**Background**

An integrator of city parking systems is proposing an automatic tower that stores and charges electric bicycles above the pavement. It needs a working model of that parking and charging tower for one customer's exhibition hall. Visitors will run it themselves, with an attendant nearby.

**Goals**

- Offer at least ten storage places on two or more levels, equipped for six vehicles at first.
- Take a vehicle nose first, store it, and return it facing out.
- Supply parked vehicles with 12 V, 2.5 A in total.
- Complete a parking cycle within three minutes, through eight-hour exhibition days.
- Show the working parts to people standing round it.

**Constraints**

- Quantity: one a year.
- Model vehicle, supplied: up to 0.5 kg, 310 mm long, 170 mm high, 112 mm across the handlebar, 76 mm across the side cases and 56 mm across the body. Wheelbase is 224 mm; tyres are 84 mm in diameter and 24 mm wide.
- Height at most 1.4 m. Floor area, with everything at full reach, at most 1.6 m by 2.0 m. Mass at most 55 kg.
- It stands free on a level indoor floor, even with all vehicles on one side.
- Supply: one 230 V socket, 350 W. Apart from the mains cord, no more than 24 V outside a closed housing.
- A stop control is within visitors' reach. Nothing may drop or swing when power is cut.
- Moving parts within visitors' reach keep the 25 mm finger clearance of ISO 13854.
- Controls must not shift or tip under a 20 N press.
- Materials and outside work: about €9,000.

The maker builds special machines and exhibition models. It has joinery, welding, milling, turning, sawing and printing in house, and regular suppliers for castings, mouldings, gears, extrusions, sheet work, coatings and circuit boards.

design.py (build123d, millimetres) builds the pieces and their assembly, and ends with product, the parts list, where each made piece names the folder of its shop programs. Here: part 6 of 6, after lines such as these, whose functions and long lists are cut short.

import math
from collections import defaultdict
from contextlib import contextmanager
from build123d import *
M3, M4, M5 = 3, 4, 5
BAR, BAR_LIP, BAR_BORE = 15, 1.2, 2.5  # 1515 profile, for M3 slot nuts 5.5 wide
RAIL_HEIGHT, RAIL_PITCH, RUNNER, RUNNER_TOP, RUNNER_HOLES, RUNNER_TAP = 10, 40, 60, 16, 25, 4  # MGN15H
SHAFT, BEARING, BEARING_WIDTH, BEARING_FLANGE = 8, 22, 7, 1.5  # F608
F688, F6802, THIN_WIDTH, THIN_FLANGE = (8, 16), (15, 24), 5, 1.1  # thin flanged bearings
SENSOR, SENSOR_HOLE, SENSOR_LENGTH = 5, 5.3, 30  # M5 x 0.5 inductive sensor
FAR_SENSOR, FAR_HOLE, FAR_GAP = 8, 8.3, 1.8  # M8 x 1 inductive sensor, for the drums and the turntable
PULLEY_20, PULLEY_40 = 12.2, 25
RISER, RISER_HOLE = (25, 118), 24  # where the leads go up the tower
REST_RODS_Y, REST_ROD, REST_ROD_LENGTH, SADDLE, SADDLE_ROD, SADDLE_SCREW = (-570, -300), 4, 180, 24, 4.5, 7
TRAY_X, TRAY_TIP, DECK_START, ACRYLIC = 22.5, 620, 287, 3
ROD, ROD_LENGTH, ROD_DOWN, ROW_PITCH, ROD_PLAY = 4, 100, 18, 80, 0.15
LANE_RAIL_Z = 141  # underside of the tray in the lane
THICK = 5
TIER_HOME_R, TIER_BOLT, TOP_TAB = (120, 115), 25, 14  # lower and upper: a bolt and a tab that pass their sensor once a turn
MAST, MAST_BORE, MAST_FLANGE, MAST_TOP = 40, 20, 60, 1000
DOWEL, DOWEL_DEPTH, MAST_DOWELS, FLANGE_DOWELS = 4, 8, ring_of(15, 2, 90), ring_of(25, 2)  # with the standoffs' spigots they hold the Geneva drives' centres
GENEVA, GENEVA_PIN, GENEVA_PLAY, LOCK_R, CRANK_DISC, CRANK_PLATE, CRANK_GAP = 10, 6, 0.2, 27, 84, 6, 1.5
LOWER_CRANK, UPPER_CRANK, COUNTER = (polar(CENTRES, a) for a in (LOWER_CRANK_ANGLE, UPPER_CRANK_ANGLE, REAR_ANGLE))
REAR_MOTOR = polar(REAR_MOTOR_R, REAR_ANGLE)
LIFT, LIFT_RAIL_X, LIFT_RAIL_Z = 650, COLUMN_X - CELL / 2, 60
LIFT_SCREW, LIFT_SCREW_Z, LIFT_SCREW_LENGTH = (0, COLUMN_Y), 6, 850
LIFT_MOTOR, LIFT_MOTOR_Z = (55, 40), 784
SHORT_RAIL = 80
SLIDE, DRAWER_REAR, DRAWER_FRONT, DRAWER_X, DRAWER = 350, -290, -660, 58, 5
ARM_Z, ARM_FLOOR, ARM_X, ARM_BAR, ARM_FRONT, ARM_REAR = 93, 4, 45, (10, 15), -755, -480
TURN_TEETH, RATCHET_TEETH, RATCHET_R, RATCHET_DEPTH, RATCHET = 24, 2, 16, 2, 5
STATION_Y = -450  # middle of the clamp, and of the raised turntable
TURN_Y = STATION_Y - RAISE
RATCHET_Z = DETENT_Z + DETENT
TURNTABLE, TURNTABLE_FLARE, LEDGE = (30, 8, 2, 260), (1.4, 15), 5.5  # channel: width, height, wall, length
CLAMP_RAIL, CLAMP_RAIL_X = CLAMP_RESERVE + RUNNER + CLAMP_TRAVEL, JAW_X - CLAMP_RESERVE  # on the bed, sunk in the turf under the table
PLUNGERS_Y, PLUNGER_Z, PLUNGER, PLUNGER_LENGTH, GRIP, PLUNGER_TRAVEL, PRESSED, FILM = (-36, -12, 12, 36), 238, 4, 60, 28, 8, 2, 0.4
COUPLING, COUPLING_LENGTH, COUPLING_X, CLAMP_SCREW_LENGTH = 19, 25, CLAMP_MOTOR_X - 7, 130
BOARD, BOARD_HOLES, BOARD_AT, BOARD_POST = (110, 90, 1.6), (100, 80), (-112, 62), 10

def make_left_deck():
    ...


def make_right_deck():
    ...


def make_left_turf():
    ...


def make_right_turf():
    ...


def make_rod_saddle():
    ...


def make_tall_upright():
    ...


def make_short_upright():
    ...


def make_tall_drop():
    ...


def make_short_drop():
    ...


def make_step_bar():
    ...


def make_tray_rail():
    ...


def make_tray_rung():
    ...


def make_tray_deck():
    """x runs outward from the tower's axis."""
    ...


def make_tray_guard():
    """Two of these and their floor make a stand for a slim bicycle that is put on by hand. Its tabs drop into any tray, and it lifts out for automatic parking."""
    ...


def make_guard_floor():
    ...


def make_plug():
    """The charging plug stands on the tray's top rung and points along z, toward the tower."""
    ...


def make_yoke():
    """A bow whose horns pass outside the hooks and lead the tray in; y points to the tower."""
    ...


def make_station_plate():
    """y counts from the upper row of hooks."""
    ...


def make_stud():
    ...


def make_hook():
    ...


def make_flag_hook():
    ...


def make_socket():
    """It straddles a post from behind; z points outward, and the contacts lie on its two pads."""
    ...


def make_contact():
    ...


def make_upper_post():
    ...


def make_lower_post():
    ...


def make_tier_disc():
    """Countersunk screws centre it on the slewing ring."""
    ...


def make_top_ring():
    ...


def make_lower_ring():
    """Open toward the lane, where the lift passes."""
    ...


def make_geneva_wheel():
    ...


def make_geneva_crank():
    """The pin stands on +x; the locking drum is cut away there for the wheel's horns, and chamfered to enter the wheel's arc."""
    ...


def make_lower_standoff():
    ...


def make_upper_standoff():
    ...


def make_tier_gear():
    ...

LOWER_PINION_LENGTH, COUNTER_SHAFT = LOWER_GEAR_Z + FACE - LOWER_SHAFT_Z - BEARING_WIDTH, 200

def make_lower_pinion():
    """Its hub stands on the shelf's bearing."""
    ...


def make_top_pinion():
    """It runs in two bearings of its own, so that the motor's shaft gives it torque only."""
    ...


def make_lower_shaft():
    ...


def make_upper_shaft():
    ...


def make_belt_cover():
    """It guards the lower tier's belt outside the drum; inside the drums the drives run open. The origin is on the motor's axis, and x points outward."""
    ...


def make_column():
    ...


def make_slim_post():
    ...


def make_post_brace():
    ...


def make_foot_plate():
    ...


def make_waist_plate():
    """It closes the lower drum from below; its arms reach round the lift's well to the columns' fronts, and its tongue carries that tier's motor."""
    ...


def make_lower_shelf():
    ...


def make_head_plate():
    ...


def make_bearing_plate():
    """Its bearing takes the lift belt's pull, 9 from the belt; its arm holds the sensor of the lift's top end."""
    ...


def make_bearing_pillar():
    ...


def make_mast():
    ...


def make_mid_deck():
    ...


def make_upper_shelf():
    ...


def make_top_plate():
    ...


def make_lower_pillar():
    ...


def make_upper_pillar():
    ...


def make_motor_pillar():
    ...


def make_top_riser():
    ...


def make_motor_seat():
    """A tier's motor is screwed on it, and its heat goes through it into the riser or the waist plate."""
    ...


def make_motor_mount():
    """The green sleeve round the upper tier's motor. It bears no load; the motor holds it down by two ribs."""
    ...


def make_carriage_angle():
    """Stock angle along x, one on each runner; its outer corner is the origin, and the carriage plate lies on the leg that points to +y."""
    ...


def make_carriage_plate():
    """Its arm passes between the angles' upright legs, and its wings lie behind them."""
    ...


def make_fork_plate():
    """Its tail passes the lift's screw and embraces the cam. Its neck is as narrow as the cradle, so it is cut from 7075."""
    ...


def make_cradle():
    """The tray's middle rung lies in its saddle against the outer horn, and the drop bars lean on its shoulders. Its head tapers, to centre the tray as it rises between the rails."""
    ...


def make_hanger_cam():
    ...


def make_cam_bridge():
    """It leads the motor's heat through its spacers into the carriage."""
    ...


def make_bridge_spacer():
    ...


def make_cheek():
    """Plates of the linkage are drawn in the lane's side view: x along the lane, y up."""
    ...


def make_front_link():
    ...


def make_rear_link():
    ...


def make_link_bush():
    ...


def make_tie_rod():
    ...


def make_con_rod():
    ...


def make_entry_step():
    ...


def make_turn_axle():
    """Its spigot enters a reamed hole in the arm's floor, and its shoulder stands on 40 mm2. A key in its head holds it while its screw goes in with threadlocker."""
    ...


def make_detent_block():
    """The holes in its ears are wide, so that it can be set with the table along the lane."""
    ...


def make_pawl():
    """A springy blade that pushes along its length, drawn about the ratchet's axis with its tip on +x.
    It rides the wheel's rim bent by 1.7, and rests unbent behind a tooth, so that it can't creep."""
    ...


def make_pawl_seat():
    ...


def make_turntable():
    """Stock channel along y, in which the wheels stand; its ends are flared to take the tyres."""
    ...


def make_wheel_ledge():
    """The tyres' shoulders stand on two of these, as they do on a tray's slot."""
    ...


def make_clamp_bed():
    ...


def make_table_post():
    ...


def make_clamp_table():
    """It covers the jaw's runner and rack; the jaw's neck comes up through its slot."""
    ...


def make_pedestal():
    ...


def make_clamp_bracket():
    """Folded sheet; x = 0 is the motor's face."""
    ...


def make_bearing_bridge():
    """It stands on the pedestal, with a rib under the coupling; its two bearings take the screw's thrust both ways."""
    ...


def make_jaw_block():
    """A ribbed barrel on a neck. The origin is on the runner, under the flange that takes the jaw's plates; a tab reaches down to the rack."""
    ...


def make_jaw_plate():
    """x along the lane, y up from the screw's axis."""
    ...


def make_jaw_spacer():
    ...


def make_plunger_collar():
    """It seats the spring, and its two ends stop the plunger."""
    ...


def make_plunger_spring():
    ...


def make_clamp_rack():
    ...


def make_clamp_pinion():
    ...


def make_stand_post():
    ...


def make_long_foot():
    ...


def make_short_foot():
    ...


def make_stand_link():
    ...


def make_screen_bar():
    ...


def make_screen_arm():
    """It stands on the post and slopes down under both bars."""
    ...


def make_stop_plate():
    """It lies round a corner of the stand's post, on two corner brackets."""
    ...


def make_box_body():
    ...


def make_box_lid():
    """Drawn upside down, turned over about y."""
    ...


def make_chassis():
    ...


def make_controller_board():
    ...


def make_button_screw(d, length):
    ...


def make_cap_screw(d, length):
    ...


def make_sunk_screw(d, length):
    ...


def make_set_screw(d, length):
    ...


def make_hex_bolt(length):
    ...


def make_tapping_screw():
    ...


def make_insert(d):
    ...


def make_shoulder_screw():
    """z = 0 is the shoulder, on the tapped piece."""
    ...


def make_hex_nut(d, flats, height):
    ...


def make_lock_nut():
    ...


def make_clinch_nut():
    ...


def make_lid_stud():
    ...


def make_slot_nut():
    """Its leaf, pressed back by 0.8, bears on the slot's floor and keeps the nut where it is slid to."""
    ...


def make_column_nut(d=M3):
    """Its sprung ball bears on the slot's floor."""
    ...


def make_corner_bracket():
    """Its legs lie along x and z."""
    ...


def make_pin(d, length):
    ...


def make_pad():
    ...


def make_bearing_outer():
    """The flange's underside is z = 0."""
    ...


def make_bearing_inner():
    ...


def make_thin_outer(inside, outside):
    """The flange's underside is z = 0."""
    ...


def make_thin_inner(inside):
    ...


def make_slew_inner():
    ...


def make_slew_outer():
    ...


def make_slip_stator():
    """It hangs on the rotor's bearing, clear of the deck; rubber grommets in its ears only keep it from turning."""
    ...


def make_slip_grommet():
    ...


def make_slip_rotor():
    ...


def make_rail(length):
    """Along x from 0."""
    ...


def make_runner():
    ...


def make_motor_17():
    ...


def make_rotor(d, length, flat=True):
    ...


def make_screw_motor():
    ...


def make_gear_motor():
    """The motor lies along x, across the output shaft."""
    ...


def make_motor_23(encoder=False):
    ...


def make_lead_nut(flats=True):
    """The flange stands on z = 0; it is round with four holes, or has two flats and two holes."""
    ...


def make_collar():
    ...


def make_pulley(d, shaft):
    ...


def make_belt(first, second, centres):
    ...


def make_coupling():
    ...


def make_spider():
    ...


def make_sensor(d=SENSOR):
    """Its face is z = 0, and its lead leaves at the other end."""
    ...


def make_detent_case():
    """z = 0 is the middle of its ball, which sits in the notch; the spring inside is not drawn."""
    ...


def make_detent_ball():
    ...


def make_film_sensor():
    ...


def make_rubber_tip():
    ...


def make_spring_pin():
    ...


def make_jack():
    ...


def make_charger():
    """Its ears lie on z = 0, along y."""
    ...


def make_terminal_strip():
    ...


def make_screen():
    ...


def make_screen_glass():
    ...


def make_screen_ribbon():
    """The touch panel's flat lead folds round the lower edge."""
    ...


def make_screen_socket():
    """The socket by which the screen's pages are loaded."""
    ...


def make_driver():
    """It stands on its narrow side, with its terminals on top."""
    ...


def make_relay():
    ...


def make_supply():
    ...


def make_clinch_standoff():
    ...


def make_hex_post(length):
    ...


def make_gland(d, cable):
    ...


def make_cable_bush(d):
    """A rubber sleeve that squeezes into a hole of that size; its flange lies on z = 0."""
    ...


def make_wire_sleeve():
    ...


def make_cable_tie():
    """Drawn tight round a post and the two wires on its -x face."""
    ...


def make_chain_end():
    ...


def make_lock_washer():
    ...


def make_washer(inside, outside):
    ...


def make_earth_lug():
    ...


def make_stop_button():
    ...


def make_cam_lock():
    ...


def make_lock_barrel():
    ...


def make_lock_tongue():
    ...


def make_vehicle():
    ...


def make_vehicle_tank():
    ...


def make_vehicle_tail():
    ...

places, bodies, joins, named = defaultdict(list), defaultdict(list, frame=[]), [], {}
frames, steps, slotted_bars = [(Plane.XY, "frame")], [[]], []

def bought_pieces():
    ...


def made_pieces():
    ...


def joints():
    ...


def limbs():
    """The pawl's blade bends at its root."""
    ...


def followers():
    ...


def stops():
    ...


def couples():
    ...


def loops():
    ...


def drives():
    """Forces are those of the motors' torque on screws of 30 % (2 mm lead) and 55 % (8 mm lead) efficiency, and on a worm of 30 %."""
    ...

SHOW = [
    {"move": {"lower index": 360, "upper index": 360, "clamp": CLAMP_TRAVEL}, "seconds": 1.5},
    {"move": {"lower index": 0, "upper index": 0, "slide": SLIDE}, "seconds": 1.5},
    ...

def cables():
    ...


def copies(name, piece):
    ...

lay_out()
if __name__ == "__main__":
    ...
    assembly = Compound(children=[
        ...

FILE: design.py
        *copies("Detent block", make_detent_block()),  # Detent block
        *copies("Pawl", make_pawl()),  # Pawl
        *copies("Turn axle", make_turn_axle()),  # Turn axle
        *copies("Pawl seat", make_pawl_seat()),  # Pawl seat
        *copies("Turntable", make_turntable()),  # Turntable
        *copies("Wheel ledge", make_wheel_ledge()),  # Wheel ledge
        *copies("Entry step", make_entry_step()),  # Entry step
        *copies("Step post", make_hex_post(ARM_BAR[1])),  # Step post
        *copies("Tie rod", make_tie_rod()),  # Tie rod
        *copies("Con rod", make_con_rod()),  # Con rod
        *copies("Cheek", make_cheek()),  # Cheek
        *copies("Front link", make_front_link()),  # Front link
        *copies("Rear link", make_rear_link()),  # Rear link
        *copies("Foot plate", make_foot_plate()),  # Foot plate
        *copies("Column", make_column()),  # Column
        *copies("Slim post", make_slim_post()),  # Slim post
        *copies("Carriage angle", make_carriage_angle()),  # Carriage angle
        *copies("Carriage plate", make_carriage_plate()),  # Carriage plate
        *copies("Cradle", make_cradle()),  # Cradle
        *copies("Fork plate", make_fork_plate()),  # Fork plate
        *copies("Cam bridge", make_cam_bridge()),  # Cam bridge
        *copies("Bridge spacer", make_bridge_spacer()),  # Bridge spacer
        *copies("Hanger cam", make_hanger_cam()),  # Hanger cam
        *copies("Clamp bed", make_clamp_bed()),  # Clamp bed
        *copies("Left deck", make_left_deck()),  # Left deck
        *copies("Right deck", make_right_deck()),  # Right deck
        *copies("Rod saddle", make_rod_saddle()),  # Rod saddle
        *copies("Clamp pinion", make_clamp_pinion()),  # Clamp pinion
        *copies("Clamp rack", make_clamp_rack()),  # Clamp rack
        *copies("Tray rail", make_tray_rail()),  # Tray rail
        *copies("Short drop", make_short_drop()),  # Short drop
        *copies("Step bar", make_step_bar()),  # Step bar
        *copies("Short upright", make_short_upright()),  # Short upright
        *copies("Tray rung", make_tray_rung()),  # Tray rung
        *copies("Tray deck", make_tray_deck()),  # Tray deck
        *copies("Plug", make_plug()),  # Plug
        *copies("Yoke", make_yoke()),  # Yoke
        *copies("Table post", make_table_post()),  # Table post
        *copies("Clamp table", make_clamp_table()),  # Clamp table
        *copies("Jaw block", make_jaw_block()),  # Jaw block
        *copies("Jaw plate", make_jaw_plate()),  # Jaw plate
        *copies("Jaw spacer", make_jaw_spacer()),  # Jaw spacer
        *copies("Plunger spring", make_plunger_spring()),  # Plunger spring
        *copies("Plunger collar", make_plunger_collar()),  # Plunger collar
        *copies("Pedestal", make_pedestal()),  # Pedestal
        *copies("Clamp bracket", make_clamp_bracket()),  # Clamp bracket
        *copies("Bearing bridge", make_bearing_bridge()),  # Bearing bridge
        *copies("Post brace", make_post_brace()),  # Post brace
        *copies("Waist plate", make_waist_plate()),  # Waist plate
        *copies("Belt cover", make_belt_cover()),  # Belt cover
        *copies("Lower pillar", make_lower_pillar()),  # Lower pillar
        *copies("Lower shelf", make_lower_shelf()),  # Lower shelf
        *copies("Lower pinion", make_lower_pinion()),  # Lower pinion
        *copies("Lower shaft", make_lower_shaft()),  # Lower shaft
        *copies("Tier gear", make_tier_gear()),  # Tier gear
        *copies("Head plate", make_head_plate()),  # Head plate
        *copies("Bearing plate", make_bearing_plate()),  # Bearing plate
        *copies("Bearing pillar", make_bearing_pillar()),  # Bearing pillar
        *copies("Motor pillar", make_motor_pillar()),  # Motor pillar
        *copies("Geneva crank", make_geneva_crank()),  # Geneva crank
        *copies("Mast", make_mast()),  # Mast
        *copies("Middle deck", make_mid_deck()),  # Middle deck
        *copies("Tier disc", make_tier_disc()),  # Tier disc
        *copies("Lower standoff", make_lower_standoff()),  # Lower standoff
        *copies("Geneva wheel", make_geneva_wheel()),  # Geneva wheel
        *copies("Lower post", make_lower_post()),  # Lower post
        *copies("Socket", make_socket()),  # Socket
        *copies("Contact", make_contact()),  # Contact
        *copies("Station plate", make_station_plate()),  # Station plate
        *copies("Stud", make_stud()),  # Stud
        *copies("Hook", make_hook()),  # Hook
        *copies("Lower ring", make_lower_ring()),  # Lower ring
        *copies("Upper standoff", make_upper_standoff()),  # Upper standoff
        *copies("Upper post", make_upper_post()),  # Upper post
        *copies("Green hook", make_hook()),  # Green hook
        *copies("Flag hook", make_flag_hook()),  # Flag hook
        *copies("Upper shelf", make_upper_shelf()),  # Upper shelf
        *copies("Upper pillar", make_upper_pillar()),  # Upper pillar
        *copies("Upper shaft", make_upper_shaft()),  # Upper shaft
        *copies("Top plate", make_top_plate()),  # Top plate
        *copies("Top riser", make_top_riser()),  # Top riser
        *copies("Motor seat", make_motor_seat()),  # Motor seat
        *copies("Motor mount", make_motor_mount()),  # Motor mount
        *copies("Top pinion", make_top_pinion()),  # Top pinion
        *copies("Top ring", make_top_ring()),  # Top ring
        *copies("Tray guard", make_tray_guard()),  # Tray guard
        *copies("Guard floor", make_guard_floor()),  # Guard floor
        *copies("Tall drop", make_tall_drop()),  # Tall drop
        *copies("Tall upright", make_tall_upright()),  # Tall upright
        *copies("Stand post", make_stand_post()),  # Stand post
        *copies("Long foot", make_long_foot()),  # Long foot
        *copies("Short foot", make_short_foot()),  # Short foot
        *copies("Stand link", make_stand_link()),  # Stand link
        *copies("Screen arm", make_screen_arm()),  # Screen arm
        *copies("Stop plate", make_stop_plate()),  # Stop plate
        *copies("Screen bar", make_screen_bar()),  # Screen bar
        *copies("Box body", make_box_body()),  # Box body
        *copies("Chassis", make_chassis()),  # Chassis
        *copies("Controller board", make_controller_board()),  # Controller board
        *copies("Box lid", make_box_lid()),  # Box lid
        *copies("Rubber pad", make_pad()),  # Rubber pad
        *copies("Corner bracket", make_corner_bracket()),  # Corner bracket
        *copies("Slot nut", make_slot_nut()),  # Slot nut
        *copies("Terminal strip", make_terminal_strip()),  # Terminal strip
        *copies("Slide rail", make_rail(SLIDE + RUNNER)),  # Slide rail
        *copies("Slide runner", make_runner()),  # Slide runner
        *copies("Slide motor", make_screw_motor()),  # Slide motor
        *copies("Slide screw", make_rotor(SHAFT, SLIDE + 50, flat=False)),  # Slide screw
        *copies("Home sensor", make_sensor()),  # Home sensor
        *copies("Sensor nut", make_hex_nut(SENSOR, 8, 2.7)),  # Sensor nut
        *copies("Far sensor", make_sensor(FAR_SENSOR)),  # Far sensor
        *copies("Far sensor nut", make_hex_nut(FAR_SENSOR, 13, 4)),  # Far sensor nut
        *copies("Slide nut", make_lead_nut()),  # Slide nut
        *copies("Raise motor", make_gear_motor()),  # Raise motor
        *copies("Raise shaft", make_rotor(SHAFT, 18)),  # Raise shaft
        *copies("Link bush", make_link_bush()),  # Link bush
        *copies("Shoulder screw", make_shoulder_screw()),  # Shoulder screw
        *copies("Bearing outer ring", make_bearing_outer()),  # Bearing outer ring
        *copies("Bearing inner ring", make_bearing_inner()),  # Bearing inner ring
        *copies("Thrust bearing outer ring", make_thin_outer(*F688)),  # Thrust bearing outer ring
        *copies("Thrust bearing inner ring", make_thin_inner(F688[0])),  # Thrust bearing inner ring
        *copies("Pinion bearing outer ring", make_thin_outer(*F6802)),  # Pinion bearing outer ring
        *copies("Pinion bearing inner ring", make_thin_inner(F6802[0])),  # Pinion bearing inner ring
        *copies("Lift rail", make_rail(LIFT + RUNNER)),  # Lift rail
        *copies("Column nut", make_column_nut()),  # Column nut
        *copies("Column nut M4", make_column_nut(M4)),  # Column nut M4
        *copies("Lift runner", make_runner()),  # Lift runner
        *copies("Lift nut", make_lead_nut(flats=False)),  # Lift nut
        *copies("Short rail", make_rail(SHORT_RAIL)),  # Short rail
        *copies("Short runner", make_runner()),  # Short runner
        *copies("Clamp rail", make_rail(CLAMP_RAIL)),  # Clamp rail
        *copies("Clamp runner", make_runner()),  # Clamp runner
        *copies("Insert M4", make_insert(M4)),  # Insert M4
        *copies("Stepper 42", make_motor_17()),  # Stepper 42
        *copies("Stepper 42 rotor", make_rotor(5, 20)),  # Stepper 42 rotor
        *copies("Left turf", make_left_turf()),  # Left turf
        *copies("Right turf", make_right_turf()),  # Right turf
        *copies("Rest rod", make_pin(REST_ROD, REST_ROD_LENGTH)),  # Rest rod
        *copies("Hanger rod", make_pin(ROD, ROD_LENGTH)),  # Hanger rod
        *copies("Charging jack", make_jack()),  # Charging jack
        *copies("Wire sleeve", make_wire_sleeve()),  # Wire sleeve
        *copies("Detent case", make_detent_case()),  # Detent case
        *copies("Detent ball", make_detent_ball()),  # Detent ball
        *copies("Chain end", make_chain_end()),  # Chain end
        *copies("Cable tie", make_cable_tie()),  # Cable tie
        *copies("Spring pin", make_spring_pin()),  # Spring pin
        *copies("Nut M3", make_hex_nut(M3, 5.5, 2.4)),  # Nut M3
        *copies("Washer M3", make_washer(3.2, 7)),  # Washer M3
        *copies("Shim ring", make_washer(SHAFT + 0.1, 11)),  # Shim ring
        *copies("Insert M3", make_insert(M3)),  # Insert M3
        *copies("Pressure sensor", make_film_sensor()),  # Pressure sensor
        *copies("Plunger", make_pin(PLUNGER, PLUNGER_LENGTH)),  # Plunger
        *copies("Rubber tip", make_rubber_tip()),  # Rubber tip
        *copies("Clamp nut", make_lead_nut()),  # Clamp nut
        *copies("Tapping screw 2.9x13", make_tapping_screw()),  # Tapping screw 2.9x13
        *copies("Nut M4", make_hex_nut(M4, 7, 3.2)),  # Nut M4
        *copies("Coupling", make_coupling()),  # Coupling
        *copies("Coupling spider", make_spider()),  # Coupling spider
        *copies("Clamp screw", make_pin(SHAFT, CLAMP_SCREW_LENGTH)),  # Clamp screw
        *copies("Cable bush 24", make_cable_bush(RISER_HOLE)),  # Cable bush 24
        *copies("Stepper 57", make_motor_23()),  # Stepper 57
        *copies("Stepper 57 rotor", make_rotor(SHAFT, 21)),  # Stepper 57 rotor
        *copies("Lock nut", make_lock_nut()),  # Lock nut

        *copies("Pulley 40", make_pulley(PULLEY_40, SHAFT)),  # Pulley 40
        *copies("Counter shaft", make_pin(SHAFT, COUNTER_SHAFT)),  # Counter shaft
        *copies("Collar", make_collar()),  # Collar
        *copies("Tier belt", make_belt(PULLEY_40, PULLEY_40, math.dist(COUNTER, REAR_MOTOR))),  # Tier belt
        *copies("Charger", make_charger()),  # Charger
        *copies("Lift screw", make_pin(SHAFT, LIFT_SCREW_LENGTH)),  # Lift screw
        *copies("Pulley 20", make_pulley(PULLEY_20, SHAFT)),  # Pulley 20
        *copies("Cable bush 20", make_cable_bush(MAST_BORE)),  # Cable bush 20
        *copies("Pin sensor", make_sensor()),  # Pin sensor
        *copies("Lift belt", make_belt(PULLEY_40, PULLEY_20, math.dist(LIFT_MOTOR, LIFT_SCREW))),  # Lift belt
        *copies("Geneva pin", make_pin(GENEVA_PIN, CRANK_PLATE + GENEVA)),  # Geneva pin
        *copies("Dowel", make_pin(DOWEL, 2 * THICK)),  # Dowel
        *copies("Home bolt", make_hex_bolt(TIER_BOLT)),  # Home bolt
        *copies("Slew inner ring", make_slew_inner()),  # Slew inner ring
        *copies("Slew outer ring", make_slew_outer()),  # Slew outer ring
        *copies("Slip ring stator", make_slip_stator()),  # Slip ring stator
        *copies("Slip ring rotor", make_slip_rotor()),  # Slip ring rotor
        *copies("Slip ring grommet", make_slip_grommet()),  # Slip ring grommet
        *copies("Top motor", make_motor_23(encoder=True)),  # Top motor
        *copies("Top motor rotor", make_rotor(SHAFT, 21)),  # Top motor rotor
        *copies("Vehicle", make_vehicle()),  # Vehicle
        *copies("Vehicle tank", make_vehicle_tank()),  # Vehicle tank
        *copies("Vehicle tail", make_vehicle_tail()),  # Vehicle tail
        *copies("Touch screen", make_screen()),  # Touch screen
        *copies("Screen glass", make_screen_glass()),  # Screen glass
        *copies("Screen ribbon", make_screen_ribbon()),  # Screen ribbon
        *copies("Screen socket", make_screen_socket()),  # Screen socket
        *copies("Clinch standoff", make_clinch_standoff()),  # Clinch standoff
        *copies("Clinch nut", make_clinch_nut()),  # Clinch nut
        *copies("Power supply", make_supply()),  # Power supply
        *copies("Stepper driver", make_driver()),  # Stepper driver
        *copies("Board post", make_hex_post(BOARD_POST)),  # Board post
        *copies("Trunk gland", make_gland(20, 13)),  # Trunk gland
        *copies("Nut M20", make_hex_nut(20, 26, 4)),  # Nut M20
        *copies("Gland", make_gland(16, 8)),  # Gland
        *copies("Nut M16", make_hex_nut(16, 22, 4)),  # Nut M16
        *copies("Stop button", make_stop_button()),  # Stop button
        *copies("Stop relay", make_relay()),  # Stop relay
        *copies("Nut M22", make_hex_nut(22, 28, 4)),  # Nut M22
        *copies("Earth stud", make_button_screw(M4, 16)),  # Earth stud
        *copies("Lock washer", make_lock_washer()),  # Lock washer
        *copies("Earth lug", make_earth_lug()),  # Earth lug
        *copies("Lid stud", make_lid_stud()),  # Lid stud
        *copies("Cam lock", make_cam_lock()),  # Cam lock
        *copies("Lock barrel", make_lock_barrel()),  # Lock barrel
        *copies("Nut M19", make_hex_nut(19, 25, 4)),  # Nut M19
        *copies("Lock tongue", make_lock_tongue()),  # Lock tongue
        *copies("Black screw M3x6", make_button_screw(M3, 6)),  # Black screw M3x6
        *copies("Button screw M3x4", make_button_screw(M3, 4)),  # Button screw M3x4
        *copies("Button screw M3x6", make_button_screw(M3, 6)),  # Button screw M3x6
        *copies("Button screw M3x8", make_button_screw(M3, 8)),  # Button screw M3x8
        *copies("Button screw M3x10", make_button_screw(M3, 10)),  # Button screw M3x10
        *copies("Button screw M3x12", make_button_screw(M3, 12)),  # Button screw M3x12
        *copies("Button screw M3x16", make_button_screw(M3, 16)),  # Button screw M3x16
        *copies("Button screw M3x20", make_button_screw(M3, 20)),  # Button screw M3x20
        *copies("Button screw M3x25", make_button_screw(M3, 25)),  # Button screw M3x25
        *copies("Button screw M4x5", make_button_screw(M4, 5)),  # Button screw M4x5
        *copies("Button screw M4x6", make_button_screw(M4, 6)),  # Button screw M4x6
        *copies("Button screw M4x8", make_button_screw(M4, 8)),  # Button screw M4x8
        *copies("Button screw M4x10", make_button_screw(M4, 10)),  # Button screw M4x10
        *copies("Button screw M4x12", make_button_screw(M4, 12)),  # Button screw M4x12
        *copies("Button screw M4x16", make_button_screw(M4, 16)),  # Button screw M4x16
        *copies("Button screw M5x16", make_button_screw(M5, 16)),  # Button screw M5x16
        *copies("Cap screw M3x10", make_cap_screw(M3, 10)),  # Cap screw M3x10
        *copies("Cap screw M3x12", make_cap_screw(M3, 12)),  # Cap screw M3x12
        *copies("Cap screw M3x16", make_cap_screw(M3, 16)),  # Cap screw M3x16
        *copies("Cap screw M3x35", make_cap_screw(M3, 35)),  # Cap screw M3x35
        *copies("Cap screw M3x45", make_cap_screw(M3, 45)),  # Cap screw M3x45
        *copies("Cap screw M4x12", make_cap_screw(M4, 12)),  # Cap screw M4x12
        *copies("Cap screw M4x20", make_cap_screw(M4, 20)),  # Cap screw M4x20
        *copies("Cap screw M4x25", make_cap_screw(M4, 25)),  # Cap screw M4x25
        *copies("Cap screw M4x45", make_cap_screw(M4, 45)),  # Cap screw M4x45
        *copies("Cap screw M4x55", make_cap_screw(M4, 55)),  # Cap screw M4x55
        *copies("Set screw M3x10", make_set_screw(M3, 10)),  # Set screw M3x10
        *copies("Set screw M4x4", make_set_screw(M4, 4)),  # Set screw M4x4
        *copies("Set screw M4x5", make_set_screw(M4, 5)),  # Set screw M4x5
        *copies("Set screw M4x6", make_set_screw(M4, 6)),  # Set screw M4x6
        *copies("Set screw M4x20", make_set_screw(M4, 20)),  # Set screw M4x20
        *copies("Sunk screw M3x6", make_sunk_screw(M3, 6)),  # Sunk screw M3x6
        *copies("Sunk screw M3x8", make_sunk_screw(M3, 8)),  # Sunk screw M3x8
        *copies("Sunk screw M3x10", make_sunk_screw(M3, 10)),  # Sunk screw M3x10
        *copies("Sunk screw M4x10", make_sunk_screw(M4, 10)),  # Sunk screw M4x10
        *copies("Sunk screw M4x12", make_sunk_screw(M4, 12)),  # Sunk screw M4x12
        *copies("Sunk screw M4x16", make_sunk_screw(M4, 16)),  # Sunk screw M4x16
    ])
    product = {
        "name": "Parking and charging tower for electric bicycles, working model",
        "yearly": 1,
        "pieces": made_pieces() | bought_pieces(),
        "bodies": bodies,
        "joins": joins,
        "joints": joints(),
        "stops": stops(),
        "loops": loops(),
        "couples": couples(),
        "followers": followers(),
        "limbs": limbs(),
        "springs": [{"copy": p["spring"], "from": [p["jaw"], p["seat"]], "to": [p["body"], p["collar"]]} for p in named["plungers"]],
        "drives": drives(),
        "tools": [{"on": named["lane deck"], "at": [0, STATION_Y, LANE_RAIL_Z + BAR + ACRYLIC], "payload_kg": 0.5}, {"on": "Turntable-1", "at": [0, TURN_Y, RATCHET_Z + RATCHET + TURNTABLE[2] + ACRYLIC], "payload_kg": 0.5}],
        # 230 V, 1.6 A: the white cord, whose plug is beyond the part drawn, feeds the fused supply; its earth goes on to the stud in the box's wall, and to the lid's.
        #   At the 110 W that the machine draws, the box sheds 30 W through its walls and warms by 14 K.
        # 24 V, 14.6 A from the supply. Through the stop relay (25 A) it feeds the seven drivers (3.5 A each) in a chain.
        #   Drivers 1 to 4, 1.3 A: clamp, raise, slide and hanger motors. Drivers 5 to 7, 2.8 A: lift, lower tier and upper tier motors.
        #   Their phases go by the trunk cable to the terminal strip, and from there by a four-core lead to each motor.
        #   The lift's screw and the raise's worm lock themselves.
        # 24 V, fused 3 A, to the board, ahead of the relay: the charger (1.5 A), by the signal cable and the strip.
        # 24 V, fused 0.5 A on the board, by the same cable: thirteen inductive sensors (10 mA each), and the stop button in series with the relay's coil (80 mA).
        #   The relay holds itself by its second pole, which the board reads; after a stop it stays off until the screen resets it.
        #   Sensors: clamp open, slide in and out, arm down and up, turntable along the lane, hanger, lift down and up, and each tier's crank and home.
        #   Those on the drawer and the carriage share their motors' cable chains; the encoder shares the top motor's lead, which passes through the mast.
        # 5 V, 1 A from the board's regulator: processor module, drivers' step inputs, encoder, and the screen (0.4 A, four wires with its serial link).
        # 3.3 V from the processor module: the two film sensors, on analogue inputs.
        # 12 V, 3 A from the charger: through the two slip rings to the stations' contacts, then by each tray's plug to its socket.
        #   The vehicle's own lead is plugged in there by hand
        "cables": cables(),
        "order": steps[0],
        "show": SHOW,
        "carries": [{"on": [named["lane deck"]], "newtons": 5}],
        "beside": ["Box body-1"],  # the control box stands loose on the floor, tied only by its cables
        "spec": {"grams": 39000, "volts": 230, "watts": 350},
    }
